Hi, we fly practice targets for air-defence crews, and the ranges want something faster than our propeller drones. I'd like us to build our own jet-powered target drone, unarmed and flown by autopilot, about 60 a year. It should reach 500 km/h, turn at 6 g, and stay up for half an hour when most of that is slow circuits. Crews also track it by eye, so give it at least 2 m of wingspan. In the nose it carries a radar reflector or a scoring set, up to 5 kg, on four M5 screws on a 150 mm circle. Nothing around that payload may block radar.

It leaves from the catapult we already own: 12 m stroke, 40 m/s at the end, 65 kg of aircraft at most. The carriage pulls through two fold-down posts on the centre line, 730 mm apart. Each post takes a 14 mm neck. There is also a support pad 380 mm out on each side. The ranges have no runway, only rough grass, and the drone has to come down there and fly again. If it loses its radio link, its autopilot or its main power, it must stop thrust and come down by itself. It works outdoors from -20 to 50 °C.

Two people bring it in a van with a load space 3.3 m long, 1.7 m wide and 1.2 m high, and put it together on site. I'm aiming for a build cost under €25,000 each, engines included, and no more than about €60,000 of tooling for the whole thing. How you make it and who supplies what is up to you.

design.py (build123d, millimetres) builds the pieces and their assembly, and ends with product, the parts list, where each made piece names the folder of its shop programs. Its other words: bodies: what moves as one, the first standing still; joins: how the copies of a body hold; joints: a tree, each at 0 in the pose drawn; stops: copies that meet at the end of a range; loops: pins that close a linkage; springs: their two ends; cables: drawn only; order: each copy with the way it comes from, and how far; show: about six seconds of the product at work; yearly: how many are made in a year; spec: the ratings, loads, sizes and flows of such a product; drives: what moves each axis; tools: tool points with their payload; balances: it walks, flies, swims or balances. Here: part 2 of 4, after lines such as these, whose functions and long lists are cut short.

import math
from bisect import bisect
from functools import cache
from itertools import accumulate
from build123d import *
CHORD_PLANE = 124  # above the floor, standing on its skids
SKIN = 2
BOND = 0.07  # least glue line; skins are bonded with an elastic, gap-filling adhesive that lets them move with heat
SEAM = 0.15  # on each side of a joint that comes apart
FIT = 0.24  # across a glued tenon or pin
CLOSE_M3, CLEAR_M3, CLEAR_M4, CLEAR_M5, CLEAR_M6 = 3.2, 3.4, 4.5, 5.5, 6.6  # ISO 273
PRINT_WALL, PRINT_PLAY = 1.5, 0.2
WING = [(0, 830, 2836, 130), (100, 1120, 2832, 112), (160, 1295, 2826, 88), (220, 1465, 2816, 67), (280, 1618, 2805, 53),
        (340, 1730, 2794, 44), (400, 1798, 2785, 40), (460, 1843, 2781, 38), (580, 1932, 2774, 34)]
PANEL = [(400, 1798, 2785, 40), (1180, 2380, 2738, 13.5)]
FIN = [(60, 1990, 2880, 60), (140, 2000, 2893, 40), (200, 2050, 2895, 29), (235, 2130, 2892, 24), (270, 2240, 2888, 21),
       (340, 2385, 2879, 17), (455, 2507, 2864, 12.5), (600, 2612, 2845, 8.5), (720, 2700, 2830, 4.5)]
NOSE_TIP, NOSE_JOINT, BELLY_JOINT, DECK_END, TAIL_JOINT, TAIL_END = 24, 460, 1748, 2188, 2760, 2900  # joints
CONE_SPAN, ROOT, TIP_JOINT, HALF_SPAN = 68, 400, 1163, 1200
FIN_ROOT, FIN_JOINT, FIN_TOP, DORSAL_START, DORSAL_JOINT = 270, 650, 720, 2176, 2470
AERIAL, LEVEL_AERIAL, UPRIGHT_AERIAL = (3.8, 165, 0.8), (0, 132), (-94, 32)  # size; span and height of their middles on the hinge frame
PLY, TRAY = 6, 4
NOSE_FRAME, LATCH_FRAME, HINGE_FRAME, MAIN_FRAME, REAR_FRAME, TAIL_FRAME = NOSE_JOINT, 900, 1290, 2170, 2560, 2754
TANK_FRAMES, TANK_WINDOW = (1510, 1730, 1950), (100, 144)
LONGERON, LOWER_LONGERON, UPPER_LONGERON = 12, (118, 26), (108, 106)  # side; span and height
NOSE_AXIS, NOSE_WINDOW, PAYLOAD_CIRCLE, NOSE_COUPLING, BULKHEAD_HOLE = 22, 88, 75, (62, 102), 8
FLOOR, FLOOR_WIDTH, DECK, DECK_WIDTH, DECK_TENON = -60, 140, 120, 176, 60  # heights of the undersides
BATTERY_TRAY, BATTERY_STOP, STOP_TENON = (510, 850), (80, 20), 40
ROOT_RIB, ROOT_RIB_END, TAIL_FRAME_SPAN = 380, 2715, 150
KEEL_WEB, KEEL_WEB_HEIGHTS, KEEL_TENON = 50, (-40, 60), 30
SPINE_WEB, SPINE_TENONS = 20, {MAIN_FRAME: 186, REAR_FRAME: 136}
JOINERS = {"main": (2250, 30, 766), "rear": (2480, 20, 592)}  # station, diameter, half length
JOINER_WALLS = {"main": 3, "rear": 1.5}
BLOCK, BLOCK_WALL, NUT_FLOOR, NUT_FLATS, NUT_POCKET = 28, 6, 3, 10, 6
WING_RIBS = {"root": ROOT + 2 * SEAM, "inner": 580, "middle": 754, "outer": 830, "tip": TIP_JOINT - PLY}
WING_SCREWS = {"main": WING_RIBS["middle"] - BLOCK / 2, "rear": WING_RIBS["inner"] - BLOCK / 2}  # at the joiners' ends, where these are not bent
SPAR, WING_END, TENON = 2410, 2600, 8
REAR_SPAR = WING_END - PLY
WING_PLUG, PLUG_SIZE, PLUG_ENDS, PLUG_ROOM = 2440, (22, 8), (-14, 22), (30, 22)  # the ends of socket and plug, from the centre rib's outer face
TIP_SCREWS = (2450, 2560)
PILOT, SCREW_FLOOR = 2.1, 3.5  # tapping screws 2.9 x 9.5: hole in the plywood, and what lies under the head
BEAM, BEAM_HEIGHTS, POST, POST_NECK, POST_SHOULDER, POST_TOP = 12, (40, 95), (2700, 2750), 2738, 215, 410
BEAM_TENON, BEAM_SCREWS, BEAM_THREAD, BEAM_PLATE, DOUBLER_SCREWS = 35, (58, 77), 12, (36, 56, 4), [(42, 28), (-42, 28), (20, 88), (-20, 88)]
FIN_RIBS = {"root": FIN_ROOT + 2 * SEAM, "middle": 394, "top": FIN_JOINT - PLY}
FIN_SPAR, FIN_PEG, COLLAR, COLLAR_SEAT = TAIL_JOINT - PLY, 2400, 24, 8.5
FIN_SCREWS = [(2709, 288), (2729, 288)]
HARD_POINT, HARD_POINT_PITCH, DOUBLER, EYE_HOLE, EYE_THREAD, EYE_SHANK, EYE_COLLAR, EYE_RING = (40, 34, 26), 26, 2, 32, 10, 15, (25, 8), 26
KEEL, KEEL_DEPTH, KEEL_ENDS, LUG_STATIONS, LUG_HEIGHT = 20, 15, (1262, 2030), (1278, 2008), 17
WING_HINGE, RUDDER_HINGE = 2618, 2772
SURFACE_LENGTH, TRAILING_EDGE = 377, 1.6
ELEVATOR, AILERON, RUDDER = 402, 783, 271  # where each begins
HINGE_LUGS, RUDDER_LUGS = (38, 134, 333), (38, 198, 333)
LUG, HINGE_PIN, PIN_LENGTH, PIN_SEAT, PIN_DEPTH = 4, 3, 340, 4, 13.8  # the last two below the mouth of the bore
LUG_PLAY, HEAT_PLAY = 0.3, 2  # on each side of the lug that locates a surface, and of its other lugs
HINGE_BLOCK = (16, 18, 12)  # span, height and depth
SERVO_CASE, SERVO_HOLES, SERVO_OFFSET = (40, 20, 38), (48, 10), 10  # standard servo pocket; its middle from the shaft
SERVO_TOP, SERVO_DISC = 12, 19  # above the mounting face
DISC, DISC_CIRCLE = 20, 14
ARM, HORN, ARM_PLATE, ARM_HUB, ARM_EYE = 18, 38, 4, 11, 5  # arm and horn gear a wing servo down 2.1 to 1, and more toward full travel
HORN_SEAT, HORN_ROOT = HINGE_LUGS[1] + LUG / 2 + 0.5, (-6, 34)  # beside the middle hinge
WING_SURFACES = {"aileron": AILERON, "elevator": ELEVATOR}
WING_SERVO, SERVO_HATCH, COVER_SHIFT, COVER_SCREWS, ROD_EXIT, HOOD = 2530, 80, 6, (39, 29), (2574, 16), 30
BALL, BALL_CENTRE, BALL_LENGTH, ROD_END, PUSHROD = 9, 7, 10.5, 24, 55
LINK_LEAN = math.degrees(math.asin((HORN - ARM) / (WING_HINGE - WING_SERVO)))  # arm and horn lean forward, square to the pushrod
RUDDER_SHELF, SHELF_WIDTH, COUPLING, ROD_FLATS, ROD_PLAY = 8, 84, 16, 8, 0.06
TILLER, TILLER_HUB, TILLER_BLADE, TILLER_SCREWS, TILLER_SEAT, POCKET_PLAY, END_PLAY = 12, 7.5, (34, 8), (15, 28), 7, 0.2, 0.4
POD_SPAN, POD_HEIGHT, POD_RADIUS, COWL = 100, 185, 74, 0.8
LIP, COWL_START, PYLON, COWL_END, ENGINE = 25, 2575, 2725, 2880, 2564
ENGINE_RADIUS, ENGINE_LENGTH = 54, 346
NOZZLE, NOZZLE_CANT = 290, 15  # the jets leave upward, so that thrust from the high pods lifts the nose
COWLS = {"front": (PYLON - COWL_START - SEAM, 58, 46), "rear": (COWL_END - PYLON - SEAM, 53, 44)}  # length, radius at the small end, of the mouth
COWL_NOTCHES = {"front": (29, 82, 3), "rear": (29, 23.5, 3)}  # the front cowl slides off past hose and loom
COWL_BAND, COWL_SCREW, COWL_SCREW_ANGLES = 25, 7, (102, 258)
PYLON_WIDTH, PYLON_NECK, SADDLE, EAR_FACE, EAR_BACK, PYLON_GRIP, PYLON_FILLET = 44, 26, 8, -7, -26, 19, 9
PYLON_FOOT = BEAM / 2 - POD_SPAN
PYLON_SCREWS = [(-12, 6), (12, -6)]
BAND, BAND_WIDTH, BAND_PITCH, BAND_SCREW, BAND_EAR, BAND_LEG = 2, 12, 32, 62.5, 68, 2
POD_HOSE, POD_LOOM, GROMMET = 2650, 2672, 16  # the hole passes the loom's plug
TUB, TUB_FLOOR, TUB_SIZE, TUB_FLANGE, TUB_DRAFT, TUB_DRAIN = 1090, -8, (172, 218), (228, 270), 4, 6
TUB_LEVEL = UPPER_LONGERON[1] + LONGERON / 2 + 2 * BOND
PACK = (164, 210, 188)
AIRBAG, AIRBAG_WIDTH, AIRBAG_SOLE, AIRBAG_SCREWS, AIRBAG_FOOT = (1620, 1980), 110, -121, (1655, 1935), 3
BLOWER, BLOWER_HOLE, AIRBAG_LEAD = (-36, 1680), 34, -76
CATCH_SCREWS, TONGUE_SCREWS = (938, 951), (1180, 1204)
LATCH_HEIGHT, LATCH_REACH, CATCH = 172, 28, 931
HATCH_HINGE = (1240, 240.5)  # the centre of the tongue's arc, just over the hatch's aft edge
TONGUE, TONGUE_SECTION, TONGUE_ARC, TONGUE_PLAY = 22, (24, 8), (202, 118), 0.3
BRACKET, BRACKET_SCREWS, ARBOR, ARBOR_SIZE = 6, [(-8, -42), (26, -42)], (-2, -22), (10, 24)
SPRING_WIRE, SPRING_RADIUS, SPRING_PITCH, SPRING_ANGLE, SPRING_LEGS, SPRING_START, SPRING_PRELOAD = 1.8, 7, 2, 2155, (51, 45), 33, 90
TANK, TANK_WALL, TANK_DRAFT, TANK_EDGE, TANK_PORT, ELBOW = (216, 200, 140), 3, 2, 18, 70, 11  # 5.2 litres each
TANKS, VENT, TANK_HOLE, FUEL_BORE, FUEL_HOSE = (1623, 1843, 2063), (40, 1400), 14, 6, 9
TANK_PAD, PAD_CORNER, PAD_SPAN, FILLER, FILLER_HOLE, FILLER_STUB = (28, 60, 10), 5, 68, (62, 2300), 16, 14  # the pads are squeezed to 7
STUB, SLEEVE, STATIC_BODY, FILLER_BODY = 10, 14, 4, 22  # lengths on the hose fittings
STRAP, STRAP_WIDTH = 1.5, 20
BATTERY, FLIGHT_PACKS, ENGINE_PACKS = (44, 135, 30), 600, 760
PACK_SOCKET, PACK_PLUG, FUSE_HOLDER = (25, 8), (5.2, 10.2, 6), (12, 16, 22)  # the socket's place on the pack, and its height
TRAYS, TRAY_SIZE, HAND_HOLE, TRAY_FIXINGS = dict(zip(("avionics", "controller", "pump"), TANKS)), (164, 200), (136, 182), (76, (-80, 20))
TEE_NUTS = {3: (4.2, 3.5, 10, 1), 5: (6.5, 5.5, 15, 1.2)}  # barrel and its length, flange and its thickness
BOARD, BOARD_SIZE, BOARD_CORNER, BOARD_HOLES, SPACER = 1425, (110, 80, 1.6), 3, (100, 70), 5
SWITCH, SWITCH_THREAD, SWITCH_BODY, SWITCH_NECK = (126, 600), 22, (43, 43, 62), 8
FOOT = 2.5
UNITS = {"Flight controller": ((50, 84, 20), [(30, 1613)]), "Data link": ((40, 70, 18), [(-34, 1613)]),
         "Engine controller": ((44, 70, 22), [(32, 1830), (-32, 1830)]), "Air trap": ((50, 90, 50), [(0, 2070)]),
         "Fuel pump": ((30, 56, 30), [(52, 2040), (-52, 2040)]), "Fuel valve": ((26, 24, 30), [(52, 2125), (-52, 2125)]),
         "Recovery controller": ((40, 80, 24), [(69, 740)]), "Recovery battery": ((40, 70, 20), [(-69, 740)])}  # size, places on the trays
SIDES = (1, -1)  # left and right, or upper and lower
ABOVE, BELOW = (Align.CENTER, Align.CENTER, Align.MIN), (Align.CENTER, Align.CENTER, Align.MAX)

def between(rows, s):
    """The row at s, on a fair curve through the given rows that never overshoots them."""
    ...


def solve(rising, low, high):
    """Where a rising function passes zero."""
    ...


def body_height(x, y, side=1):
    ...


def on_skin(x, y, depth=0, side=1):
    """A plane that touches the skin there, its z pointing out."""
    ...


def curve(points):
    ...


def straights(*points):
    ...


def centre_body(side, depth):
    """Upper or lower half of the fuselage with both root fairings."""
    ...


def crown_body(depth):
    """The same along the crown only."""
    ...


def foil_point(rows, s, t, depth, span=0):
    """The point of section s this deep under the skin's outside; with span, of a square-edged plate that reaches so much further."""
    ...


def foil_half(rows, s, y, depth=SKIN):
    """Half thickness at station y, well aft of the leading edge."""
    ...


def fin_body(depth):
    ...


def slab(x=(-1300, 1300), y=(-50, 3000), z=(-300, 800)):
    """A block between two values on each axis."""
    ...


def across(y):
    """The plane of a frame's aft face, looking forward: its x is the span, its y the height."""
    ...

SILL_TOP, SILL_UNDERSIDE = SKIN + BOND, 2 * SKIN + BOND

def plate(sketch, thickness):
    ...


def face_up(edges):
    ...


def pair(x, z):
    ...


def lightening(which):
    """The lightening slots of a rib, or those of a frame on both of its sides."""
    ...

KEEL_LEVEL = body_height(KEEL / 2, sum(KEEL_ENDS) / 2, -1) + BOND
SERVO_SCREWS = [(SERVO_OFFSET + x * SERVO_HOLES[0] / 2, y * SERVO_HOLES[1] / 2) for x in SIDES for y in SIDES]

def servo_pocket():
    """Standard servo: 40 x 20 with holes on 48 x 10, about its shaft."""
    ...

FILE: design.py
def joiner_holes(x, play):
    with BuildSketch() as holes:
        for y, diameter, half in JOINERS.values():
            with Locations((y, 0)):
                if x < half:
                    Circle((diameter + play) / 2)
    return holes.sketch


def make_keel_web():
    middle, length = (MAIN_FRAME + PLY + REAR_FRAME) / 2, REAR_FRAME - MAIN_FRAME - PLY
    with BuildSketch() as web:
        with Locations((middle, sum(KEEL_WEB_HEIGHTS) / 2)):
            Rectangle(length, KEEL_WEB_HEIGHTS[1] - KEEL_WEB_HEIGHTS[0])
            SlotOverall(130, 50, mode=Mode.SUBTRACT)
        with Locations((middle, 0)):
            with GridLocations(length + PLY, 0, 2, 1):
                Rectangle(PLY, KEEL_TENON)
        add(joiner_holes(KEEL_WEB, FIT), mode=Mode.SUBTRACT)
    return plate(web.sketch, PLY)


def make_spine_web():
    """Takes the rear eye's pull from the main frame into the aft skins."""
    start, end = MAIN_FRAME + PLY, REAR_FRAME
    top = [Vector(y, body_height(SPINE_WEB + PLY, y) - BOND) for y in (start + (end - start) * k / 12 for k in range(13))]
    tenons = list(zip((start, end), SPINE_TENONS.values()))
    with BuildSketch() as web:
        add(face_up([curve(top), *straights(top[0], *[Vector(y, z - TENON) for y, z in tenons], top[-1])]))
        with Locations(*tenons):
            Rectangle(2 * PLY - FIT, TENON)
    return plate(web.sketch, PLY)


def rib_outline(rows, s, end, thickness=PLY):
    """A rib from s to s + thickness, cut off at station end."""
    points = [foil_point(rows, s + thickness, k / 14, SKIN + BOND, -thickness) for k in (-13.6, *range(-13, 14), 13.6)]
    nose = Edge.make_spline(points, parameters=[-13.6, *range(-13, 14), 13.6])
    return face_up([nose, *straights(points[-1], points[0])]).split(Plane.YZ.offset(end), Keep.BOTTOM)


def make_centre_rib():
    with BuildSketch() as rib:
        add(rib_outline(WING, ROOT_RIB, ROOT_RIB_END))
        add(joiner_holes(ROOT_RIB, FIT), mode=Mode.SUBTRACT)
        with Locations(*[(y + PLY / 2, 0) for y in (TANK_FRAMES[2], MAIN_FRAME, REAR_FRAME)]):
            Rectangle(PLY + FIT, TENON + FIT, mode=Mode.SUBTRACT)
        with Locations((WING_PLUG, 0)):
            Rectangle(PLUG_SIZE[0] + FIT, PLUG_SIZE[1] + FIT, mode=Mode.SUBTRACT)
        add(lightening("centre rib"), mode=Mode.SUBTRACT)
    return plate(rib.sketch, PLY)


def make_wing_rib(which):
    x = WING_RIBS[which]
    with BuildSketch() as rib:
        add(rib_outline(PANEL, x, REAR_SPAR))
        with Locations((REAR_SPAR, 0)):
            Rectangle(2 * PLY, TENON)
        with Locations((SPAR + PLY / 2, 0)):
            if which in ("root", "tip"):
                Rectangle(PLY + FIT, TENON + FIT, mode=Mode.SUBTRACT)
            else:
                Rectangle(PLY + FIT, 50, align=(Align.CENTER, Align.MIN), mode=Mode.SUBTRACT)
        if x < JOINERS["main"][2]:
            add(joiner_holes(x, 0.25), mode=Mode.SUBTRACT)
        with Locations((WING_PLUG, 0)):
            if which == "root":
                RectangleRounded(*PLUG_ROOM, 5, mode=Mode.SUBTRACT)
            elif which != "tip":
                Circle(6, mode=Mode.SUBTRACT)
        if which == "tip":
            with Locations(*[(y, 0) for y in TIP_SCREWS]):
                Circle(PILOT / 2, mode=Mode.SUBTRACT)
        else:
            add(lightening(f"{which} rib"), mode=Mode.SUBTRACT)
    return plate(rib.sketch, PLY)


def spar_outline(rows, y, start, end):
    """A spar from station y to y + PLY: x is along the span."""
    places = [start + (end - start) * k / 24 for k in range(25)]
    upper = [Vector(s, min(foil_half(rows, s, face) for face in (y, y + PLY)) - BOND) for s in places]
    lower = [Vector(p.X, -p.Y) for p in upper]
    return face_up([curve(upper), curve(lower), *straights(upper[0], lower[0]), *straights(upper[-1], lower[-1])])


def make_wing_spar():
    start, end = WING_RIBS["root"] + PLY, WING_RIBS["tip"]
    with BuildSketch() as spar:
        add(spar_outline(PANEL, SPAR, start, end))
        with Locations((start, 0), (end, 0)):
            Rectangle(2 * PLY - FIT, TENON)
        with Locations(*[(WING_RIBS[which] + PLY / 2, 0) for which in ("inner", "middle", "outer")]):
            Rectangle(PLY + FIT, 50, align=(Align.CENTER, Align.MAX), mode=Mode.SUBTRACT)
    return plate(spar.sketch, PLY)


LUG_TANG = 6


def make_rear_spar():
    with BuildSketch() as spar:
        add(spar_outline(PANEL, REAR_SPAR, WING_RIBS["root"], TIP_JOINT))
        with Locations(*[(x + PLY / 2, 0) for x in WING_RIBS.values()]):
            Rectangle(PLY + FIT, TENON + FIT, mode=Mode.SUBTRACT)
        with Locations(*[(start + lug, 0) for start in (ELEVATOR, AILERON) for lug in HINGE_LUGS]):
            Rectangle(LUG + FIT, LUG_TANG + FIT, mode=Mode.SUBTRACT)
    return plate(spar.sketch, PLY)


def make_fin_spar():
    with BuildSketch() as spar:
        add(spar_outline(FIN, FIN_SPAR, FIN_RIBS["root"], FIN_JOINT))
        with Locations(*[(RUDDER + lug, 0) for lug in RUDDER_LUGS]):
            Rectangle(LUG + FIT, LUG_TANG + FIT, mode=Mode.SUBTRACT)
    return plate(spar.sketch, PLY)


def make_fin_rib(which):
    with BuildSketch() as rib:
        add(rib_outline(FIN, FIN_RIBS[which], FIN_SPAR))
        split(bisect_by=Plane.YZ.offset(between(FIN, FIN_RIBS[which] + PLY)[0] + 6))
        if FIN_RIBS[which] < POST_TOP:
            with Locations(((POST[0] + POST_NECK) / 2, 0)):
                Rectangle(POST_NECK - POST[0] + 0.25, BEAM + 0.25, mode=Mode.SUBTRACT)
        if which == "root":
            with Locations((FIN_PEG, 0)):
                SlotOverall(12, 10.25, mode=Mode.SUBTRACT)
    return plate(rib.sketch, PLY)


def make_fin_collar():
    """Bonded between the fin's skins; the two fin screws draw it against the post."""
    foot = FIN_RIBS["root"] + PLY
    with BuildPart() as collar:
        add(fin_body(SKIN + BOND) & slab(y=(POST[0] - 10, POST_NECK + 10), z=(foot, foot + COLLAR)))
        add(slab((-BEAM / 2 - 0.3, BEAM / 2), (POST[0] - 0.3, POST_NECK + 0.3)), mode=Mode.SUBTRACT)
        with Locations(Plane.YZ.offset(COLLAR_SEAT + 10)), Locations(*FIN_SCREWS):
            CounterBoreHole(CLEAR_M4 / 2, 4.25, 10, 14)
    return collar.part


def beam_threads():
    """Station, height and size of the tapped holes in the tail beam."""
    return [(PYLON + y, POD_HEIGHT + side * z, 6) for side in SIDES for y, z in PYLON_SCREWS] + [(y, z, 4) for y, z in FIN_SCREWS]


def make_tail_beam():
    """Passes through the tail frame, and bears on the rear frame with two shoulders; its post carries both pylons and the fin."""
    low, high = BEAM_HEIGHTS
    with BuildSketch() as beam:
        Polygon((REAR_FRAME + PLY, low), (TAIL_JOINT - SEAM, low), (TAIL_JOINT - SEAM, high), (POST[1], high), (POST[1], POST_SHOULDER),
                (POST_NECK, POST_SHOULDER + 40), (POST_NECK, POST_TOP), (POST[0], POST_TOP), (POST[0], high), (REAR_FRAME + PLY, high), align=None)
        fillet(beam.vertices().group_by(Axis.Y)[-1], 6)
        fillet(beam.vertices().sort_by_distance((POST[0], high, 0))[0], 12)
        with Locations((REAR_FRAME + PLY, (low + high) / 2)):
            Rectangle(2 * (PLY - END_PLAY), BEAM_TENON)
        with Locations((2640, (low + high) / 2)):
            SlotOverall(100, 26, mode=Mode.SUBTRACT)
        with Locations(((POST[0] + POST_NECK) / 2, 345)):
            SlotOverall(76, 18, rotation=90, mode=Mode.SUBTRACT)
        for y, z, size in beam_threads():
            with Locations((y, z)):
                Circle(size / 2, mode=Mode.SUBTRACT)
    with BuildPart() as part:
        add(plate(beam.sketch, BEAM))
        with Locations(*[Plane((REAR_FRAME + END_PLAY, z, BEAM / 2), z_dir=(-1, 0, 0)) for z in BEAM_SCREWS]):
            Hole(2.5, BEAM_THREAD)
            Hole(2.1, BEAM_THREAD + 4)
    return part.part


def make_rudder_shelf():
    pocket = servo_pocket()
    with BuildSketch() as shelf:
        with Locations((REAR_FRAME, 0)):
            RectangleRounded(RUDDER_HINGE + 20 - REAR_FRAME, SHELF_WIDTH, 2, align=(Align.MIN, Align.CENTER))
        with Locations(((REAR_FRAME + TAIL_JOINT) / 2, 0)):
            SlotOverall(160, 54, mode=Mode.SUBTRACT)
        with Locations(Pos(RUDDER_HINGE, 0) * Rot(0, 0, 90)):
            add(pocket, mode=Mode.SUBTRACT)
    return plate(shelf.sketch, PLY)


def make_tank_floor():
    with BuildSketch() as floor:
        with Locations((0, TANK_FRAMES[0])):
            Rectangle(FLOOR_WIDTH, MAIN_FRAME + PLY - TANK_FRAMES[0], align=(Align.CENTER, Align.MIN))
        with Locations(*[(0, y) for y in TANKS]):
            RectangleRounded(80, 160, 25, mode=Mode.SUBTRACT)
    return plate(floor.sketch, TRAY)


BATTERY_STOPS = [y + way * (BATTERY[1] / 2 + 1 + TRAY / 2) for y in (FLIGHT_PACKS, ENGINE_PACKS) for way in SIDES]


def make_battery_tray():
    with BuildSketch() as tray:
        with Locations((0, sum(BATTERY_TRAY) / 2)):
            RectangleRounded(2 * LOWER_LONGERON[0] + LONGERON, BATTERY_TRAY[1] - BATTERY_TRAY[0], 6)
        with Locations((0, FLIGHT_PACKS), (0, ENGINE_PACKS)):
            SlotOverall(100, 36, rotation=90, mode=Mode.SUBTRACT)
            with Locations(*pair(BATTERY[0] + 2, 0)):
                Rectangle(4, STRAP_WIDTH + 2, mode=Mode.SUBTRACT)
        with Locations(*pair(80, FLIGHT_PACKS)):
            SlotOverall(140, 40, rotation=90, mode=Mode.SUBTRACT)
        with Locations(*[(0, y) for y in BATTERY_STOPS]):
            Rectangle(STOP_TENON + FIT, TRAY + FIT, mode=Mode.SUBTRACT)
        with Locations(*RECOVERY_SCREWS):
            Circle(TEE_NUTS[3][0] / 2, mode=Mode.SUBTRACT)
    return plate(tray.sketch, TRAY)


def make_battery_stop():
    """Stands in the tray at each end of a pair of packs."""
    with BuildSketch() as stop:
        Rectangle(*BATTERY_STOP, align=(Align.CENTER, Align.MIN))
        fillet(stop.vertices().group_by(Axis.Y)[-1], 6)
        Rectangle(STOP_TENON, 2 * TRAY)
    return plate(stop.sketch, TRAY)


def foot_holes(name):
    width, length, _ = UNITS[name][0]
    return [(way * (width / 2 - 4), way * (length / 2 + 5)) for way in SIDES]


FOOT_HOLES = [(x + u, y + v) for name, (_, places) in UNITS.items() for x, y in places for u, v in foot_holes(name)]
UNIT_SCREWS, RECOVERY_SCREWS = [(x, y) for x, y in FOOT_HOLES if y > HINGE_FRAME], [(x, y) for x, y in FOOT_HOLES if y < HINGE_FRAME]
BOARD_SCREWS = [(x * BOARD_HOLES[0] / 2, BOARD + y * BOARD_HOLES[1] / 2) for x in SIDES for y in SIDES]
TRAY_SCREWS = [place for y in TRAYS.values() for shift in TRAY_FIXINGS[1] for place in pair(TRAY_FIXINGS[0], y + shift)]


def make_tray(which):
    """Lifts out through the hatch with its units."""
    with BuildSketch() as tray:
        with Locations((0, TRAYS[which])):
            RectangleRounded(*TRAY_SIZE, 6)
        with Locations(*UNIT_SCREWS, *TRAY_SCREWS):
            Circle(CLEAR_M3 / 2, mode=Mode.SUBTRACT)
    return plate(tray.sketch, TRAY)


def make_equipment_deck():
    """Has a hand hole over each tank's elbows, which a tray closes."""
    with BuildSketch() as deck:
        with Locations((0, HINGE_FRAME + PLY)):
            Rectangle(DECK_WIDTH, MAIN_FRAME - HINGE_FRAME, align=(Align.CENTER, Align.MIN))
            Rectangle(DECK_TENON, 2 * PLY)
        with Locations(*[(0, y) for y in TRAYS.values()]):
            RectangleRounded(*HAND_HOLE, 8, mode=Mode.SUBTRACT)
        with Locations(*TRAY_SCREWS, *BOARD_SCREWS):
            Circle(TEE_NUTS[3][0] / 2, mode=Mode.SUBTRACT)
    return plate(deck.sketch, TRAY)


def make_joiner(which):
    _, diameter, half = JOINERS[which]
    with BuildPart() as tube:
        with BuildSketch(Plane.YZ):
            Circle(diameter / 2)
            Circle(diameter / 2 - JOINER_WALLS[which], mode=Mode.SUBTRACT)
        extrude(amount=half, both=True)
        with Locations(*pair(WING_SCREWS[which], 0)):
            Hole(CLEAR_M6 / 2)
    return tube.part


def make_joiner_block(which):
    """Bonded to the rib at the joiner's end; a wing screw passes through it and the joiner into a lock nut, which is bonded into its top."""
    diameter = JOINERS[which][1]
    with BuildPart() as block:
        with BuildSketch(Plane.YZ):
            RectangleRounded(diameter + 2 * BLOCK_WALL, diameter + 2 * BLOCK_WALL, 9)
        extrude(amount=BLOCK / 2, both=True)
        Cylinder(9, diameter / 2 + NUT_FLOOR + NUT_POCKET, align=ABOVE)
        with Locations(Plane.YZ), Locations((0, 0.15)):
            Hole(diameter / 2 + 0.17)
        chamfer([face.inner_wires()[0].edge() for face in block.faces().filter_by(Plane.YZ)], 1)
        Hole(CLEAR_M6 / 2)
        with BuildSketch(Plane.XY.offset(diameter / 2 + NUT_FLOOR)):
            RegularPolygon((NUT_FLATS + FIT) / 2, 6, major_radius=False)
        extrude(amount=NUT_POCKET, mode=Mode.SUBTRACT)
    return block.part


def make_hard_point():
    with BuildPart() as block:
        Box(*HARD_POINT)
        Hole(EYE_THREAD / 2)
        with Locations(Plane.XZ), Locations(*pair(HARD_POINT_PITCH / 2, 0)):
            Hole(CLEAR_M5 / 2)
    return block.part


def make_launch_keel():
    """Spreads the catapult's pull from the lugs over the belly and four frames."""
    with BuildPart() as keel:
        add(slab((-KEEL / 2, KEEL / 2), KEEL_ENDS, (-KEEL_DEPTH / 2, KEEL_DEPTH / 2)))
        with Locations(*[(0, y) for y in LUG_STATIONS]):
            Hole(4)
        with Locations(*[(0, y) for y in AIRBAG_SCREWS]):
            Hole(2.5)
    return keel.part


LAUNCH_LUG = (20, 14, 4, 8.5)  # flanges, neck, flange thickness, bore


def make_launch_lug():
    flange, neck, rim, bore = LAUNCH_LUG
    with BuildPart() as lug:
        Cylinder(neck / 2, LUG_HEIGHT, align=ABOVE)
        with Locations((0, 0, 0), (0, 0, LUG_HEIGHT - rim)):
            Cylinder(flange / 2, rim, align=ABOVE)
        chamfer(lug.edges().sort_by(Axis.Z)[-1], 0.5)
        Hole(bore / 2)
    return lug.part


# ======== Controls

def surface_section(rows, start, hinge, along, wall=0):
    """Section of a control surface: x aft of its hinge, z along the hinge."""
    s = start + along
    chord, reach = between(rows, s)[1] - hinge, foil_half(rows, start, hinge, 0) - wall
    shares = [(0.8 if wall else 1) * k / 4 for k in range(5)]
    upper = [Vector(chord * c, foil_half(rows, s, hinge + chord * c, wall) - (SKIN - TRAILING_EDGE / 2) * c, along) for c in shares]
    lower = [Vector(p.X, -p.Y, along) for p in upper]
    nose = [Vector(-reach * math.sin(k * math.pi / 8), upper[0].Y * math.cos(k * math.pi / 8), along) for k in range(9)]
    return Wire([curve(upper[::-1]), curve(nose), curve(lower), *straights(lower[-1], upper[-1])])


TIP_MOUTH, ROOT_MOUTH = Pos(0, 0, SURFACE_LENGTH), Pos(0, 0, TILLER + END_PLAY) * Rot(180, 0, 0)


def control_surface(rows, start, hinge, pad, lugs=HINGE_LUGS, mouth=TIP_MOUTH, locating=HINGE_LUGS[1]):
    """Hollow, with a rib and a bearing block at each hinge, and a solid pad where it is driven.
    The lug nearest its drive locates it; at the others the nylon is free to grow and shrink with heat.
    The pin lies loose in a blind bore, whose mouth a screw closes."""
    with BuildPart() as room:
        add(Solid.make_loft([surface_section(rows, start, hinge, z, PRINT_WALL) for z in (2, SURFACE_LENGTH - 2)]))
        add(pad, mode=Mode.SUBTRACT)
        for z, length in zip(lugs, (18, 22, 18)):
            with Locations((-10, 0, z)):
                Box(40, 60, length, mode=Mode.SUBTRACT)
                Box(400, 60, PRINT_WALL, mode=Mode.SUBTRACT)
        for ends in ((0, lugs[0]), (lugs[-1], SURFACE_LENGTH)):
            add(slab((-30, 6.5), (-6.5, 6.5), ends), mode=Mode.SUBTRACT)
    with BuildPart() as surface:
        add(Solid.make_loft([surface_section(rows, start, hinge, z) for z in (0, SURFACE_LENGTH)]))
        add(room.part, mode=Mode.SUBTRACT)
        for z in lugs:
            with Locations((-13, 0, z)):
                Box(40, 60, LUG + 2 * (LUG_PLAY if z == locating else HEAT_PLAY), mode=Mode.SUBTRACT)
        with Locations(mouth):
            Cylinder(HINGE_PIN / 2 + 0.1, PIN_DEPTH + PIN_LENGTH + END_PLAY, align=BELOW, mode=Mode.SUBTRACT)
            Cylinder(4.3, 2 * PIN_SEAT, mode=Mode.SUBTRACT)
        with Locations(*[Plane((0, 0, lugs[1] + 9 * way), z_dir=(0, 0, way)) for way in SIDES]):
            Cone(HINGE_PIN / 2, 3.6, 2.1, align=ABOVE, mode=Mode.SUBTRACT)  # leads the pin into the middle block
        with Locations((0.38 * (between(rows, start + SURFACE_LENGTH)[1] - hinge), 0, 0)):
            Hole(2.5)  # drains the cells
    return surface.part


def make_wing_surface(which):
    """The horn's slot goes right through, so that one piece serves both wings."""
    front, back = HORN_ROOT
    with BuildPart() as surface:
        add(control_surface(PANEL, WING_SURFACES[which], WING_HINGE, slab((0, back + 4), (-30, 30), (HORN_SEAT - 4, HORN_SEAT + ARM_PLATE + 4))))
        add(slab((front - FIT / 2, back + FIT / 2), (-30, 30), (HORN_SEAT - 0.2, HORN_SEAT + ARM_PLATE + FIT / 2)), mode=Mode.SUBTRACT)
    return surface.part


def tiller_outline(play=0):
    """The blade has no play on the side that its screws draw it to."""
    length, width = TILLER_BLADE
    with BuildSketch() as outline:
        Circle(TILLER_HUB + play)
        with Locations((0, -width / 2)):
            Rectangle(length + play, width + 2 * play, align=(Align.MIN, Align.MIN))
    return outline.sketch


def make_rudder():
    with BuildPart() as rudder:
        add(control_surface(FIN, RUDDER, RUDDER_HINGE, slab((-30, TILLER_BLADE[0] + 8), (-30, 30), (0, TILLER + 6)),
                            RUDDER_LUGS, ROOT_MOUTH, RUDDER_LUGS[0]))
        extrude(tiller_outline(POCKET_PLAY), TILLER + END_PLAY, mode=Mode.SUBTRACT)
        with Locations(Plane.XZ.offset(TILLER_SEAT + 5)), Locations(*[(x, TILLER / 2) for x in TILLER_SCREWS]):
            CounterBoreHole(CLEAR_M4 / 2, 4.25, 5, 10)
    return rudder.part


def make_tiller():
    """On top of the torque rod; it enters the rudder's root as the fin is lowered, and two screws clamp it there."""
    with BuildPart() as tiller:
        extrude(tiller_outline(), TILLER)
        with BuildSketch():
            RegularPolygon((ROD_FLATS + ROD_PLAY) / 2, 6, major_radius=False)
        extrude(amount=TILLER, mode=Mode.SUBTRACT)
        with Locations(Plane.XZ), Locations(*[(x, TILLER / 2) for x in TILLER_SCREWS]):
            Hole(2)
    return tiller.part


LUG_BORE, LINK_BORE = 3.05, 4.2
WING_TANG = PLY + HINGE_BLOCK[2] + 1  # through the rear spar and the hinge block


def make_hinge_lug(reach, tang=PLY + 3):
    """Its eye is at the origin; its shoulder bears on the spar, reach ahead of it."""
    with BuildSketch() as lug:
        Circle(ARM_EYE)
        Rectangle(reach, 2 * ARM_EYE, align=(Align.MAX, Align.CENTER))
        Rectangle(reach + tang, LUG_TANG, align=(Align.MAX, Align.CENTER))
        chamfer(lug.vertices().group_by(Axis.X)[0], 1)
        Circle(LUG_BORE / 2, mode=Mode.SUBTRACT)
    return plate(lug.sketch, LUG)


def make_hinge_block():
    """Bonded to the front of the rear spar, round the tang of a hinge lug."""
    span, height, depth = HINGE_BLOCK
    with BuildPart() as block:
        with BuildSketch():
            RectangleRounded(span, height, 2)
            Rectangle(LUG + FIT, LUG_TANG + FIT, mode=Mode.SUBTRACT)
        extrude(amount=depth)
        chamfer([edge for face in block.faces().filter_by(Plane.XY) for edge in face.inner_wires()[0].edges()], 0.5)
    return block.part


def make_hinge_pin():
    with BuildPart() as pin:
        Cylinder(HINGE_PIN / 2, PIN_LENGTH, align=ABOVE)
        chamfer(pin.edges().filter_by(GeomType.CIRCLE), 0.5)
    return pin.part


DISC_SCREWS = [(0, way * DISC_CIRCLE / 2) for way in SIDES]


def crank(radius, angle=0):
    """From a wing servo's shaft or a hinge to the eye of its arm or horn, turned aft by this angle."""
    turn = math.radians(angle - LINK_LEAN)
    return Vector(0, math.sin(turn), -math.cos(turn)) * radius


def link(servo=0, surface=0):
    """From the arm's eye to the horn's."""
    return Vector(0, WING_HINGE - WING_SERVO, 0) + crank(HORN, surface) - crank(ARM, servo)


def servo_angle(surface):
    return math.trunc(10 * solve(lambda servo: link().length - link(servo, surface).length, -80, 80)) / 10


def make_servo_arm():
    lean = math.asin((ARM_HUB - ARM_EYE) / ARM)
    flank = [(centre + radius * math.sin(lean), radius * math.cos(lean)) for centre, radius in ((0, ARM_HUB), (ARM, ARM_EYE))]
    with BuildSketch() as arm:
        Circle(ARM_HUB)
        Polygon(*[(x, -y) for x, y in flank], *flank[::-1], align=None)
        with Locations(*DISC_SCREWS):
            Circle(CLOSE_M3 / 2, mode=Mode.SUBTRACT)
        with Locations((ARM, 0)):
            Circle(ARM_EYE)
            Circle(LINK_BORE / 2, mode=Mode.SUBTRACT)
    return plate(arm.sketch, ARM_PLATE)


def make_horn():
    """x aft of the hinge line, y up. The hinge pin passes through it, and takes the pushrod's force straight to the lug beside it."""
    (front, back), (_, x, y) = HORN_ROOT, crank(HORN)
    with BuildSketch() as horn:
        Polygon((front, 10), (front, -26), (x - 4, y + 2.5), (x + 2.5, y - 4), (back, -9), (back, 10), align=None)
        Circle(LUG_BORE / 2, mode=Mode.SUBTRACT)
        with Locations((x, y)):
            Circle(ARM_EYE)
            Circle(LINK_BORE / 2, mode=Mode.SUBTRACT)
    return plate(horn.sketch, ARM_PLATE)


def make_rudder_coupling():
    with BuildPart() as coupling:
        with BuildSketch():
            Circle(DISC / 2)
            RegularPolygon((ROD_FLATS + ROD_PLAY) / 2, 6, major_radius=False, mode=Mode.SUBTRACT)
            with Locations(*DISC_SCREWS):
                Circle(CLOSE_M3 / 2, mode=Mode.SUBTRACT)
        extrude(amount=COUPLING)
    return coupling.part


ROD_LENGTH = RUDDER + TILLER - RUDDER_SHELF - SERVO_DISC


def make_torque_rod():
    with BuildPart() as rod:
        with BuildSketch():
            RegularPolygon(ROD_FLATS / 2, 6, major_radius=False)
        extrude(amount=ROD_LENGTH)
    return rod.part


# ======== Engine pods

def pylon_outline():
    """About the engine's axis; the foot points to -x."""
    with BuildSketch() as outline:
        Circle(POD_RADIUS - COWL - 0.03)
        with Locations((EAR_BACK, 0)):
            Rectangle(200, 200, align=(Align.MIN, Align.CENTER), mode=Mode.INTERSECT)
        Circle(ENGINE_RADIUS + SADDLE)
        Rectangle(-PYLON_FOOT, PYLON_NECK, align=(Align.MAX, Align.CENTER))
        fillet([v for v in outline.vertices() if abs(math.hypot(v.X, v.Y) - ENGINE_RADIUS - SADDLE) < 0.01], PYLON_FILLET)
        Circle(ENGINE_RADIUS, mode=Mode.SUBTRACT)
        split(bisect_by=Plane.YZ.offset(EAR_FACE), keep=Keep.BOTTOM)
    return outline.sketch


def radial(angle, radius, z):
    way = Vector(math.cos(math.radians(angle)), math.sin(math.radians(angle)))
    return Plane(way * radius + Vector(0, 0, z), z_dir=way)


def cowl_screws(radius):
    return [radial(angle, radius, way * COWL_SCREW) for way in SIDES for angle in COWL_SCREW_ANGLES]


BAND_SCREWS = [(ear * BAND_SCREW, way * BAND_PITCH / 2) for way in SIDES for ear in SIDES]
FOOT_SCREWS = [(z, -y) for y, z in PYLON_SCREWS]
EAR_THREAD = 10


def make_pylon():
    """z runs forward along the engine."""
    with BuildPart() as pylon:
        extrude(pylon_outline(), PYLON_WIDTH / 2, both=True)
        with Locations(Plane.YZ.offset(EAR_FACE)):
            with Locations(*BAND_SCREWS):
                Hole(2, EAR_THREAD)
            with Locations(*FOOT_SCREWS):
                CounterBoreHole(CLEAR_M6 / 2, 5.5, EAR_FACE - PYLON_FOOT - PYLON_GRIP, EAR_FACE - PYLON_FOOT)
        with Locations(*cowl_screws(POD_RADIUS - COWL)):
            Hole(2, EAR_THREAD)
    return pylon.part


def make_engine_band():
    outer, knee = ENGINE_RADIUS + BAND, -BAND_LEG - BAND
    with BuildPart() as band:
        with BuildSketch():
            with BuildLine():
                CenterArc((0, 0), ENGINE_RADIUS, 0, 90)
                FilletPolyline((0, ENGINE_RADIUS), (knee - BAND, ENGINE_RADIUS), (knee - BAND, BAND_EAR), radius=2 * BAND)
                Line((knee - BAND, BAND_EAR), (knee, BAND_EAR))
                FilletPolyline((knee, BAND_EAR), (knee, outer), (0, outer), radius=BAND)
                CenterArc((0, 0), outer, 0, 90)
                Line((outer, 0), (ENGINE_RADIUS, 0))
            make_face()
            mirror(about=Plane.XZ)
        extrude(amount=BAND_WIDTH / 2, both=True)
        with Locations(Plane.YZ), Locations(*pair(BAND_SCREW, 0)):
            Hole(CLEAR_M4 / 2)
    return band.part


def cowl_outline(which, inset):
    """Half section of the cowl's outside, or of its mandrel: x is the radius, y runs from the small end."""
    length, small, _ = COWLS[which]
    with BuildSketch() as outline:
        with BuildLine():
            arc = TangentArc((POD_RADIUS - inset, length - COWL_BAND), (small - 0.75 * inset, inset), tangent=(0, -1))
            Polyline(arc @ 0, (POD_RADIUS - inset, length), (0, length), (0, inset), arc @ 1)
        make_face()
        fillet(outline.vertices().sort_by_distance((small, 0, 0))[0], 4 - inset)
    return outline.sketch


def cowl_holes(which):
    return [(radial(angle, POD_RADIUS, COWLS[which][0] + SEAM - COWL_SCREW), CLEAR_M4) for angle in COWL_SCREW_ANGLES]


def make_cowl(which):
    length, _, mouth = COWLS[which]
    width, depth, corner = COWL_NOTCHES[which]
    with BuildPart() as cowl:
        revolve(Plane.XZ * cowl_outline(which, 0), Axis.Z)
        revolve(Plane.XZ * cowl_outline(which, COWL), Axis.Z, mode=Mode.SUBTRACT)
        Hole(mouth)
        with BuildSketch(Plane.YZ), Locations((0, length)):
            RectangleRounded(width, 2 * depth, corner)
        extrude(amount=-POD_SPAN, mode=Mode.SUBTRACT)
        for plane, diameter in cowl_holes(which):
            with Locations(plane):
                Hole(diameter / 2, 8)
    return cowl.part


def make_intake_lip():
    _, small, mouth = COWLS["front"]
    throat, duct = 39, 45
    with BuildPart() as lip:
        with BuildSketch(Plane.XZ):
            with BuildLine():
                Spline((small - 0.5, 0), (small - 5, -17), (45, -LIP), (throat, -14), tangents=((-0.24, -1), (0, 1)))
                Polyline((throat, -14), (throat, duct), (throat + PRINT_WALL, duct), (throat + PRINT_WALL, -12), (45, -17), (small - 4, -2), (mouth - 2, -2),
                         (mouth - 2, 4), (mouth - 1, 4), (mouth - BOND, 3), (mouth - BOND, 0), (small - 0.5, 0))
            make_face()
        revolve(axis=Axis.Z)
    return lip.part

# ======== Parachute system

def tub_plug(grow):
    """What the tub is formed over, about the middle of its floor, grown by a wall or not."""
    depth, lean = TUB_LEVEL + SKIN - TUB_FLOOR, math.tan(math.radians(TUB_DRAFT))
    with BuildPart() as plug:
        with BuildSketch(Plane.XY.offset(depth - grow)):
            RectangleRounded(TUB_SIZE[0] + 2 * (grow + (depth - grow) * lean), TUB_SIZE[1] + 2 * (grow + (depth - grow) * lean), 32 + grow)
        extrude(amount=depth, dir=(0, 0, -1), taper=TUB_DRAFT)
        fillet(plug.edges().group_by(Axis.Z)[0], 14 + grow)
        with Locations((0, 0, depth - grow)):
            Box(TUB_FLANGE[0] + 70, TUB_FLANGE[1] + 70, 20, align=ABOVE)
        fillet(plug.faces().filter_by(Plane.XY).sort_by(Axis.Z)[1].inner_wires()[0].edges(), 6 - grow)
    return plug.part


def make_parachute_tub():
    with BuildPart() as tub:
        Box(*TUB_FLANGE, 400)
        add(tub_plug(SKIN), mode=Mode.INTERSECT)
        add(tub_plug(0), mode=Mode.SUBTRACT)
        Hole(TUB_DRAIN / 2, 2 * SKIN)
    return tub.part


def make_latch_hook():
    """Its finger lies over the catch pin, which stands on +y; the slot is concentric, so the pin's pull gives no torque."""
    with BuildSketch() as hook:
        Circle(LATCH_REACH + 9)
        Polygon((-6, 0), (8, 0), (8, 45), (-24, 45), align=None, mode=Mode.INTERSECT)
        Circle(ARM_HUB)
        with BuildLine(mode=Mode.PRIVATE) as track:
            CenterArc((0, 0), LATCH_REACH - 0.45, 55, 39)
        SlotArc(track.edge(), 5, mode=Mode.SUBTRACT)
        fillet(hook.vertices().filter_by(lambda v: v.X > 7.9 and v.Y > 15), 1.5)
        with Locations(*DISC_SCREWS):
            Circle(CLOSE_M3 / 2, mode=Mode.SUBTRACT)
    return plate(hook.sketch, ARM_PLATE)


def hatch_pad(half, start, end, underside):
    """A glue pad that follows the underside of the parachute hatch."""
    return (crown_body(SILL_TOP) & slab((-half, half), (start, end), (underside, 300))).solid()


def make_catch():
    pin = LATCH_HEIGHT + LATCH_REACH
    with BuildPart() as catch:
        add(hatch_pad(20, CATCH, CATCH + 36, body_height(20, CATCH) - 2.5))
        with BuildSketch(Plane.YZ):
            top = body_height(20, CATCH) - 2
            Polygon((CATCH, pin - 7), (CATCH + 18, pin - 7), (CATCH + 32, top), (CATCH, top), align=None)
        extrude(amount=7, both=True)
        with Locations(across(CATCH)), Locations((0, pin)):
            Hole((4 + FIT) / 2, 15)
        with Locations(Plane.YZ), Locations((CATCH + 19, pin + 10)):
            Hole(2)  # for the drogue's lanyard
        with Locations(*[on_skin(0, y) for y in CATCH_SCREWS]):
            Hole(PILOT / 2, 11)
    return catch.part


def tongue_outline(play=0, lead=0):
    """About the hinge's axis: x aft, y up."""
    with BuildSketch() as outline:
        with BuildLine(mode=Mode.PRIVATE) as arc:
            CenterArc((0, 0), TONGUE, TONGUE_ARC[0], TONGUE_ARC[1] + lead)
        SlotArc(arc.edge(), TONGUE_SECTION[1] + 2 * play)
    return outline.sketch


def make_hatch_tongue():
    """Runs in the bracket's curved slot, and leaves it once the airflow has thrown the hatch past upright."""
    start, way, length = spring_legs()[1]
    on_spring = HATCH_HINGE[1] + ARBOR[1] + (start + way * length).Y + SPRING_WIRE / 2
    with BuildPart() as tongue:
        extrude(Plane((0, *HATCH_HINGE), x_dir=(0, 1, 0), z_dir=(1, 0, 0)) * tongue_outline(), TONGUE_SECTION[0] / 2, both=True)
        add(hatch_pad(26, HATCH_HINGE[0] - 70, HATCH_HINGE[0] - 14, on_spring))
        with Locations(*[on_skin(0, y, 2 * SKIN) for y in TONGUE_SCREWS]):
            Cylinder(4.5, 9, align=BELOW)
        with Locations(*[on_skin(0, y) for y in TONGUE_SCREWS]):
            Hole(PILOT / 2, 11)
    return tongue.part


CHEEK = SPRING_START + 2


def make_hinge_bracket():
    """About the hinge's axis, x."""
    back, half = HINGE_FRAME - HATCH_HINGE[0], TONGUE_SECTION[0] / 2 + TONGUE_PLAY
    with BuildPart() as bracket:
        add(slab((-19, CHEEK + BRACKET), (back - BRACKET, back), (-51, -10)))
        with BuildSketch(Plane.YZ):
            Polygon((-12, -33), (back, -33), (back, -10), (30, -5), (-12, -5), align=None)
        extrude(amount=19, both=True)
        extrude(Plane.YZ * tongue_outline(TONGUE_PLAY, 4), half, both=True, mode=Mode.SUBTRACT)
        add(slab((CHEEK, CHEEK + BRACKET), (-12, back), (-33, -12)))
        with Locations(Plane.YZ.offset(CHEEK + BRACKET)), Locations(ARBOR):
            Hole((ARBOR_SIZE[0] + FIT) / 2, ARBOR_SIZE[1])
        with Locations(across(back - BRACKET)):
            with Locations(*BRACKET_SCREWS):
                Hole(CLEAR_M4 / 2, BRACKET)
            with Locations((SPRING_START, ARBOR[1] + SPRING_RADIUS - 0.2)):
                Hole(SPRING_WIRE / 2 + 0.2, BRACKET)
    return bracket.part


def spring_legs():
    """Root, direction and length of the fixed and the moving leg, about the coil's axis z."""
    turn = math.radians(SPRING_ANGLE)
    end = Vector(-SPRING_RADIUS * math.sin(turn), SPRING_RADIUS * math.cos(turn), -SPRING_PITCH * SPRING_ANGLE / 360)
    return [(Vector(0, SPRING_RADIUS, 0), Vector(1, 0, 0), SPRING_LEGS[0]), (end, Vector(-math.cos(turn), -math.sin(turn), 0), SPRING_LEGS[1])]


def make_hatch_spring():
    height = SPRING_PITCH * SPRING_ANGLE / 360
    with BuildPart() as spring:
        with BuildSketch(Plane.XZ), Locations((SPRING_RADIUS, -height / 2)):
            SlotCenterToCenter(height, SPRING_WIRE + 0.06, rotation=90)
        revolve(axis=Axis.Z)
        for start, way, length in spring_legs():
            with Locations(Plane(start, z_dir=way)):
                Cylinder(SPRING_WIRE / 2, length, align=ABOVE)
    return spring.part


# ======== Tanks

def tank_body(inset):
    with BuildPart() as body:
        with BuildSketch():
            RectangleRounded(TANK[0] - 2 * inset, TANK[1] - 2 * inset, TANK_EDGE + 8 - inset)
        extrude(amount=TANK[2] / 2 - inset, taper=TANK_DRAFT)
        fillet(body.edges().group_by(Axis.Z)[-1], TANK_EDGE - inset)
        mirror(about=Plane.XY)
    return body.part


def make_fuel_tank():
    """Built in between the pads of two frames; its elbows are reached through the deck."""
    with BuildPart() as tank:
        add(tank_body(0))
        add(tank_body(TANK_WALL), mode=Mode.SUBTRACT)
        with Locations((0, TANK_PORT, TANK[2] / 2), (0, -TANK_PORT, TANK[2] / 2)):
            Hole(TANK_HOLE / 2, 2 * TANK_WALL)
    return tank.part


def make_tank_pad():
    with BuildSketch() as pad:
        RectangleRounded(*TANK_PAD[:2], PAD_CORNER)
    return plate(pad.sketch, TANK_PAD[2])


# ======== Bought parts

def turned(*profile):
    """A round part from its half section, in (radius, z)."""
    with BuildPart() as part:
        with BuildSketch(Plane.XZ):
            with BuildLine():
                Polyline(*profile, close=True)
            make_face()
        revolve(axis=Axis.Z)
    return part.part


def make_cap_screw(size, length):
    head, key = {3: (5.5, 2.5), 4: (7, 3), 5: (8.5, 4), 6: (10, 5)}[size]
    with BuildPart() as screw:
        Cylinder(head / 2, size, align=ABOVE)
        Cylinder(size / 2, length, align=BELOW)
        with BuildSketch(Plane.XY.offset(size)):
            RegularPolygon(key / 2, 6, major_radius=False)
        extrude(amount=-size / 2, mode=Mode.SUBTRACT)
    return screw.part


def make_button_screw(size, length):
    head, high, key = {2.9: (5.5, 2.4, 2), 4: (7.6, 2.2, 2.5), 4.2: (8, 3.5, 3), 8: (14, 4.4, 5)}[size]
    with BuildPart() as screw:
        Cylinder(head / 2, high, align=ABOVE)
        fillet(screw.edges().sort_by(Axis.Z)[-1], min(0.85 * high, 0.27 * head))
        Cylinder(size / 2, length, align=BELOW)
        with BuildSketch(Plane.XY.offset(high)):
            RegularPolygon(key / 2, 6, major_radius=False)
        extrude(amount=-0.6 * high, mode=Mode.SUBTRACT)
    return screw.part


def make_nut(size, flats, high, collar=0):
    with BuildPart() as nut:
        with BuildSketch():
            RegularPolygon(flats / 2, 6, major_radius=False)
        extrude(amount=high)
        Cylinder(0.45 * flats, high + collar, align=ABOVE)
        Hole(size / 2)
    return nut.part


def make_ring(bore, outside, high):
    return turned((bore / 2, 0), (outside / 2, 0), (outside / 2, high), (bore / 2, high))


def make_dowel(size, length):
    return turned((0, 0), (size / 2 - 0.4, 0), (size / 2, 0.4), (size / 2, length - 0.4), (size / 2 - 0.4, length), (0, length))


def make_pushrod():
    return turned((0, 0), (2, 0), (2, -PUSHROD), (0, -PUSHROD))


def make_rivet_nut():
    return turned((2, -0.1), (3, -0.1), (3, -SKIN - 0.1), (4, -SKIN - 0.6), (4, -SKIN - 1.2), (3, -SKIN - 1.7), (3, -9), (2, -9))


def make_nose_nut():
    """Plastic, to be clear to radar; glued into the nose spigot from inside."""
    return turned((2, -0.1), (3, -0.1), (3, -SKIN - 0.1), (5, -SKIN - 0.8), (5, -9), (2, -9))


def make_tee_nut(size):
    barrel, length, flange, high = TEE_NUTS[size]
    return turned((size / 2, high), (flange / 2, high), (flange / 2, 0), (barrel / 2, 0), (barrel / 2, -length), (size / 2, -length))


def make_grommet():
    neck, flange = GROMMET / 2, GROMMET / 2 + 2
    return turned((2.3, 2.5), (flange, 2.5), (flange, 1), (neck, 1), (neck, -1), (flange, -1), (flange, -2.5), (2.3, -2.5))


def make_vent_nipple():
    return turned((1.5, 8), (3, 8), (4, 1.5), (7, 1.5), (7, 0.03), (3.97, 0.03), (3.97, -6), (3.5, -6), (3.5, -16), (1.5, -16))


def make_eye_bolt():
    """Swivel lifting point M10: its ring turns into the pull."""
    with BuildPart() as eye:
        Cylinder(EYE_COLLAR[0] / 2, EYE_COLLAR[1], align=ABOVE)
        Cylinder(EYE_THREAD / 2, EYE_SHANK, align=BELOW)
        with Locations((0, 0, EYE_RING)):
            Torus(16.5, 4.25, rotation=(90, 0, 0))
    return eye.part


def make_skin_fitting(hole, body, stub, bore):
    """Bonded into the skin from outside: a flange, a body this long, and a hose stub."""
    neck = hole / 2 - 0.03
    return turned((bore / 2, 1), (neck + 2, 1), (neck + 4, 0.3), (neck + 4, 0.03), (neck, 0.03), (neck, -body), (stub / 2, -body),
                  (stub / 2, -body - STUB), (bore / 2, -body - STUB))


def make_bulkhead_coupling(stub, bore):
    """z = 0 is the frame's front face; the half with the sleeve comes off by hand."""
    neck = BULKHEAD_HOLE / 2 - 0.05
    return turned((bore / 2, SLEEVE + STUB), (stub / 2, SLEEVE + STUB), (stub / 2, SLEEVE), (5, SLEEVE), (5, 2), (7, 2), (7, 0), (neck, 0), (neck, -PLY),
                  (stub / 2, -PLY), (stub / 2, -PLY - STUB), (bore / 2, -PLY - STUB))


def make_static_tee():
    """z = 0 is the frame's front face."""
    neck = BULKHEAD_HOLE / 2 - 0.05
    with BuildPart() as tee:
        add(turned((0, SLEEVE), (5, SLEEVE), (5, 0), (neck, 0), (neck, -PLY), (1.5, -PLY), (1.5, -PLY - STUB), (0.9, -PLY - STUB),
                   (0.9, SLEEVE - 3), (0, SLEEVE - 3)))
        with Locations(Plane.YZ), Locations((0, SLEEVE / 2)):
            Cylinder(1.5, 2 * (5 + STUB))
            Hole(0.8)
    return tee.part


def make_airbag():
    """Folded in a tray under the belly. Once the canopy is open its blower fills it, and it pushes its cover off."""
    start, end = AIRBAG
    with BuildPart() as pack:
        with BuildSketch(Plane.YZ) as outline:
            Polygon((start, KEEL_LEVEL + 5), (start + 30, AIRBAG_SOLE), (end - 30, AIRBAG_SOLE), (end, KEEL_LEVEL + 5), align=None)
            fillet(outline.vertices().group_by(Axis.Y)[0], 30)
        extrude(amount=AIRBAG_WIDTH / 2, both=True)
        add(centre_body(-1, 0), mode=Mode.SUBTRACT)
        with Locations((*BLOWER, AIRBAG_LEAD + 10)):
            Cylinder(BLOWER_HOLE / 2 - 1, 40, align=BELOW)
        with Locations(*[Plane((0, y, AIRBAG_SOLE), z_dir=(0, 0, -1)) for y in AIRBAG_SCREWS]):
            CounterBoreHole(CLEAR_M5 / 2, 6, KEEL_LEVEL - SKIN - AIRBAG_FOOT - AIRBAG_SOLE, 30)
    return pack.part


def make_rod_end():
    """About the ball's centre: the bolt is along z, the thread along +x."""
    with BuildPart() as housing:
        Cylinder(6.5, 5)
        add(slab((0, 10), (-2, 2), (-2.5, 2.5)))
        with Locations(Plane.YZ.offset(ROD_END)):
            Cylinder(3.25, ROD_END - 8, align=BELOW)
            Hole(2, 12)
        Sphere(BALL / 2 + 0.03, mode=Mode.SUBTRACT)
    return housing.part


def make_rod_end_ball():
    """Its collar stands on the arm or horn."""
    with BuildPart() as ball:
        Sphere(BALL / 2)
        Box(2 * BALL, 2 * BALL, 6, mode=Mode.INTERSECT)
        with Locations((0, 0, -BALL_CENTRE)):
            Cylinder(3.2, BALL_LENGTH, align=ABOVE)
            Cylinder(4.5, 2, align=ABOVE)
        Hole(LINK_BORE / 2)
    return ball.part


def make_servo_case():
    """z is the shaft; z = 0 is the underside of the lugs."""
    with BuildPart() as case:
        with Locations((SERVO_OFFSET, 0, SERVO_TOP)):
            Box(*SERVO_CASE, align=BELOW)
        with Locations((SERVO_OFFSET, 0, 0)):
            Box(54, SERVO_CASE[1], SCREW_FLOOR, align=ABOVE)
        Cylinder(6.5, SERVO_TOP + 1.5, align=ABOVE)
        with Locations(*SERVO_SCREWS):
            Hole(CLEAR_M3 / 2)
        with Locations((0, 0, SERVO_TOP)):
            Hole(3.03, 10)
    return case.part


def make_servo_output():
    with BuildPart() as output:
        add(turned((0, SERVO_TOP - 9.95), (3, SERVO_TOP - 9.95), (3, SERVO_DISC - 4.5), (DISC / 2, SERVO_DISC - 4.5),
                   (DISC / 2, SERVO_DISC), (0, SERVO_DISC)))
        with Locations(*DISC_SCREWS):
            Hole(1.5)
    return output.part


def make_turbojet():
    """z runs aft from the starter's tip."""
    with BuildPart() as engine:
        add(turned((38, 62), (43, 62), (51, 69), (ENGINE_RADIUS, 78), (ENGINE_RADIUS, 252), (50, 266), (38, 278), (37, NOZZLE),
                   (35.5, NOZZLE), (35.5, 268), (53, 250), (53, 122), (41, 116), (31, 100), (31, 72)))  # intake, casing
        add(turned((0, 0), (7, 2), (13, 8), (16, 18), (16, 62), (8, 78), (0, 78)))  # starter
        add(turned((6.03, 127), (46, 127), (46, 135), (14, 135), (14, 262), (22, 262), (22, 274), (6.03, 274)))  # diffuser, shaft tunnel
        add(turned((21, 263), (21, 150), (47, 150), (47, 248), (46, 248), (46, 151), (22, 151), (22, 263)))  # combustor
        for z, inner, outer, count in ((68, 10, 38, 3), (131, 45, 53.5, 15), (270, 21, 36, 13)):  # struts and vanes
            with Locations((0, 0, z)), PolarLocations((inner + outer) / 2, count):
                Box(outer - inner, 1.5, 6)
        with Locations(radial(180, ENGINE_RADIUS - 1, POD_HOSE - ENGINE)):
            Cylinder(3.5, 10, align=ABOVE)  # push fitting
        with Locations(radial(180, ENGINE_RADIUS - 1, POD_LOOM - ENGINE)):
            Cylinder(6, 9, align=ABOVE)  # socket
    return engine.part


def make_turbojet_nozzle():
    """Canted toward +x."""
    bend, cant = Plane.XY.offset(NOZZLE + 11).rotated((0, NOZZLE_CANT, 0)), math.radians(NOZZLE_CANT)
    tip = (ENGINE_LENGTH - bend.origin.Z - 3 * math.sin(cant)) / math.cos(cant)
    pipe, cone = turned((35.5, 0), (37, 0), (30, 35), (29, 35)), turned((0, 0), (20, 0), (18, 16), (10, 39), (3, tip), (0, tip))
    with BuildPart() as nozzle:
        for radius, mode in ((37, Mode.ADD), (35.5, Mode.SUBTRACT)):
            with BuildSketch(Plane.XY.offset(NOZZLE), bend):
                Circle(radius)
            loft(mode=mode)
        with Locations(bend):
            add([pipe, cone])
            with Locations((0, 0, 4)), PolarLocations(26.5, 3):
                Box(18, 1.5, 6)
    return nozzle.part


def make_turbojet_spool():
    with BuildPart() as spool:
        add(turned((0, 80), (6, 82), (10, 100), (20, 116), (39, 123), (39, 126.9), (6, 126.9), (6, 274.1), (22, 274.1), (22, 286), (0, 288)))
        for z, inner, outer, chord, count, pitch in ((98, 6, 29, 24, 7, 25), (281, 20, 34.5, 9, 19, -40)):  # compressor, turbine
            with Locations((0, 0, z)), PolarLocations((inner + outer) / 2, count):
                Box(outer - inner, 1, chord, rotation=(pitch, 0, 0))
    return spool.part


def make_parachute():
    with BuildPart() as pack:
        Box(*PACK, align=ABOVE)
        fillet(pack.edges(), 26)
    return pack.part


def make_battery():
    with BuildPart() as pack:
        Box(*BATTERY, align=ABOVE)
        fillet(pack.edges().filter_by(Axis.Y), 2)
        with Locations((0, PACK_SOCKET[0], BATTERY[2] + PACK_SOCKET[1])):
            Box(*FUSE_HOLDER[:2], PACK_SOCKET[1], align=BELOW)  # XT30 socket
            Box(*PACK_PLUG, align=BELOW, mode=Mode.SUBTRACT)
    return pack.part


def make_pack_fuse():
    with BuildPart() as holder:
        Box(*FUSE_HOLDER, align=ABOVE)
        fillet(holder.edges().filter_by(Axis.Z), 2)
        Box(PACK_PLUG[0] + 0.04, *PACK_PLUG[1:], align=BELOW)
    return holder.part


def strap(corners, radii):
    """A closed loop of webbing round an outline given by its left half, in (span, height)."""
    with BuildPart() as loop:
        with BuildSketch(Plane.XZ) as band:
            Polygon(*corners, *[(-x, z) for x, z in corners[::-1]], align=None)
            for end, radius in zip((0, -1), radii):
                fillet(band.vertices().group_by(Axis.Y)[end], radius)
            inside = band.face()
            offset(amount=STRAP)
            add(inside, mode=Mode.SUBTRACT)
        extrude(amount=STRAP_WIDTH / 2, both=True)
    return loop.part


def make_battery_strap():
    return strap([(BATTERY[0] + 0.05, -TRAY - 0.05), (BATTERY[0] + 0.05, BATTERY[2])], (0.15, 2))


def make_tank_strap():
    half, high = TANK[0] / 2 + 0.05, TANK[2] / 2 + 0.05
    shoulder = half - high * math.tan(math.radians(TANK_DRAFT))
    return strap([(shoulder, -high - TRAY), (half, 0), (shoulder, high)], (TANK_EDGE + TRAY, TANK_EDGE))


def make_tank_elbow(dip):
    """Grommet elbow for 6 x 9 hose, its barb along +y, with a tube that dips so far into the tank."""
    neck, tube, top = TANK_HOLE / 2, FUEL_BORE / 2 + 0.7, ELBOW + 6
    with BuildPart() as elbow:
        add(turned((0, top), (neck - 1, top), (neck - 1, 2), (neck + 3, 2), (neck + 3, 0), (neck, 0), (neck, -6), (tube, -6), (tube, -dip), (0, -dip)))
        with Locations(Plane((0, 0, ELBOW), z_dir=(0, 1, 0))):
            Cylinder(tube, 16, align=ABOVE)
            Cylinder(FUEL_BORE / 2, 16, align=ABOVE, mode=Mode.SUBTRACT)
        with Locations((0, 0, top - 2)):
            Cylinder(FUEL_BORE / 2 + 0.2, dip + top, align=BELOW, mode=Mode.SUBTRACT)
    return elbow.part


def make_root_socket():
    """z = 0 is the back of its flange."""
    with BuildPart() as socket:
        with Locations((0, 0, 8)):
            Box(*PLUG_SIZE, 8 - PLUG_ENDS[0], align=BELOW)
            Box(PLUG_SIZE[0] - 2.4, PLUG_SIZE[1] - 2.4, 6, align=BELOW, mode=Mode.SUBTRACT)
        Box(PLUG_SIZE[0] + 8, PLUG_SIZE[1] + 8, 2, align=ABOVE)
        with BuildSketch(Plane.YZ), Locations((PLUG_SIZE[1] / 2, 4)):  # the barb for the plug's latch
            Polygon((0, 0), (0.6, 0), (0, 2.5), align=None)
        extrude(amount=2, both=True)
    return socket.part


def make_root_plug():
    """On a slack lead: it is plugged in by hand before the wing is pushed home, and the root rib passes over it."""
    top, end = PLUG_SIZE[1] / 2, PLUG_ENDS[1]
    with BuildPart() as plug:
        with Locations((0, 0, 8)):
            Box(*PLUG_SIZE, end - 8, align=ABOVE)
            Box(PLUG_SIZE[0] - 2.5, PLUG_SIZE[1] - 2.5, 5.8, align=BELOW)
        chamfer(plug.edges().group_by(Axis.Z)[0], 0.6)
        with BuildSketch(Plane.YZ), Locations((top, 0)):  # latch
            Polygon((0.05, 2.5), (1.7, 2.5), (1.7, end), (0, end), (0, end - 3), (0.7, end - 3), (0.7, 3.95), (0.05, 3.95), align=None)
        extrude(amount=3, both=True)
    return plug.part


def make_unit(name):
    """A bought unit on its foot plate, with sockets or hose stubs at both ends."""
    width, length, high = UNITS[name][0]
    middle = FOOT + high / 2
    with BuildPart() as unit:
        with BuildSketch():
            RectangleRounded(width, length + 20, 3)
            with Locations(*foot_holes(name)):
                Circle(CLEAR_M3 / 2, mode=Mode.SUBTRACT)
        extrude(amount=FOOT)
        with BuildSketch(Plane.XZ), Locations((0, middle)):
            if name in ("Air trap", "Fuel pump"):
                Circle(high / 2)
                Rectangle(width / 2, high / 2, align=(Align.CENTER, Align.MAX))
            else:
                RectangleRounded(width, high, 2)
        extrude(amount=length / 2, both=True)
        with Locations(Plane.XZ), Locations((0, middle)):
            if name == "Air trap":
                Cylinder(3.7, length / 2 + STUB, align=BELOW)  # for 6 x 9 hose
                with Locations((FILLER_STUB, 0)):
                    Cylinder(2.5, length / 2 + STUB, align=BELOW)  # for 4 x 6 hose
                with Locations(*pair(8, 0)):
                    Cylinder(1.5, length / 2 + STUB, align=ABOVE)  # for 2.5 x 4 hose
            elif name.startswith("Fuel"):
                Cylinder(1.5, length + 2 * STUB)
            else:
                Box(width - 18, 8, length + 12)
    return unit.part


def make_arming_switch():
    """Key switch for a 22.5 mm hole, fitted from inside. The key comes out in both positions, and isn't drawn."""
    bush, shoulder = SWITCH_THREAD / 2, -SKIN - 0.7
    with BuildPart() as switch:
        add(turned((0, 4), (bush, 4), (bush, shoulder), (15, shoulder), (15, -SWITCH_NECK), (0, -SWITCH_NECK)))
        with Locations((0, 0, -SWITCH_NECK)):
            Box(*SWITCH_BODY, align=BELOW)
        Box(1.6, 8, 12, mode=Mode.SUBTRACT)
    return switch.part


def make_switch_bezel():
    return turned((SWITCH_THREAD / 2, 0), (15, 0), (15, 2), (13, 4), (SWITCH_THREAD / 2, 4))


def make_aerial():
    with BuildPart() as aerial:
        Box(*AERIAL, align=BELOW)
    return aerial.part


def make_power_board():
    with BuildSketch() as board:
        RectangleRounded(*BOARD_SIZE[:2], BOARD_CORNER)
        with GridLocations(*BOARD_HOLES, 2, 2):
            Circle(CLOSE_M3 / 2, mode=Mode.SUBTRACT)
    return plate(board.sketch, BOARD_SIZE[2])


# ======== Where things sit

AIRFRAME = Pos(0, 0, CHORD_PLANE)
HANDS = {1: "left", -1: "right"}
FORWARD, AFT, UP, DOWN = (0, -1, 0), (0, 1, 0), (0, 0, 1), (0, 0, -1)


def outboard(side):
    return (side, 0, 0)


def point(x, y, z):
    return [x, y, z + CHORD_PLANE]


def at(x, y, z, way=UP, x_dir=None):
    """A place in the airframe, with the piece's z along way."""
    return AIRFRAME * Plane((x, y, z), x_dir=x_dir or (AFT if way[0] else (1, 0, 0)), z_dir=way).location


def frame_at(y):
    return at(0, y + PLY, 0, FORWARD)
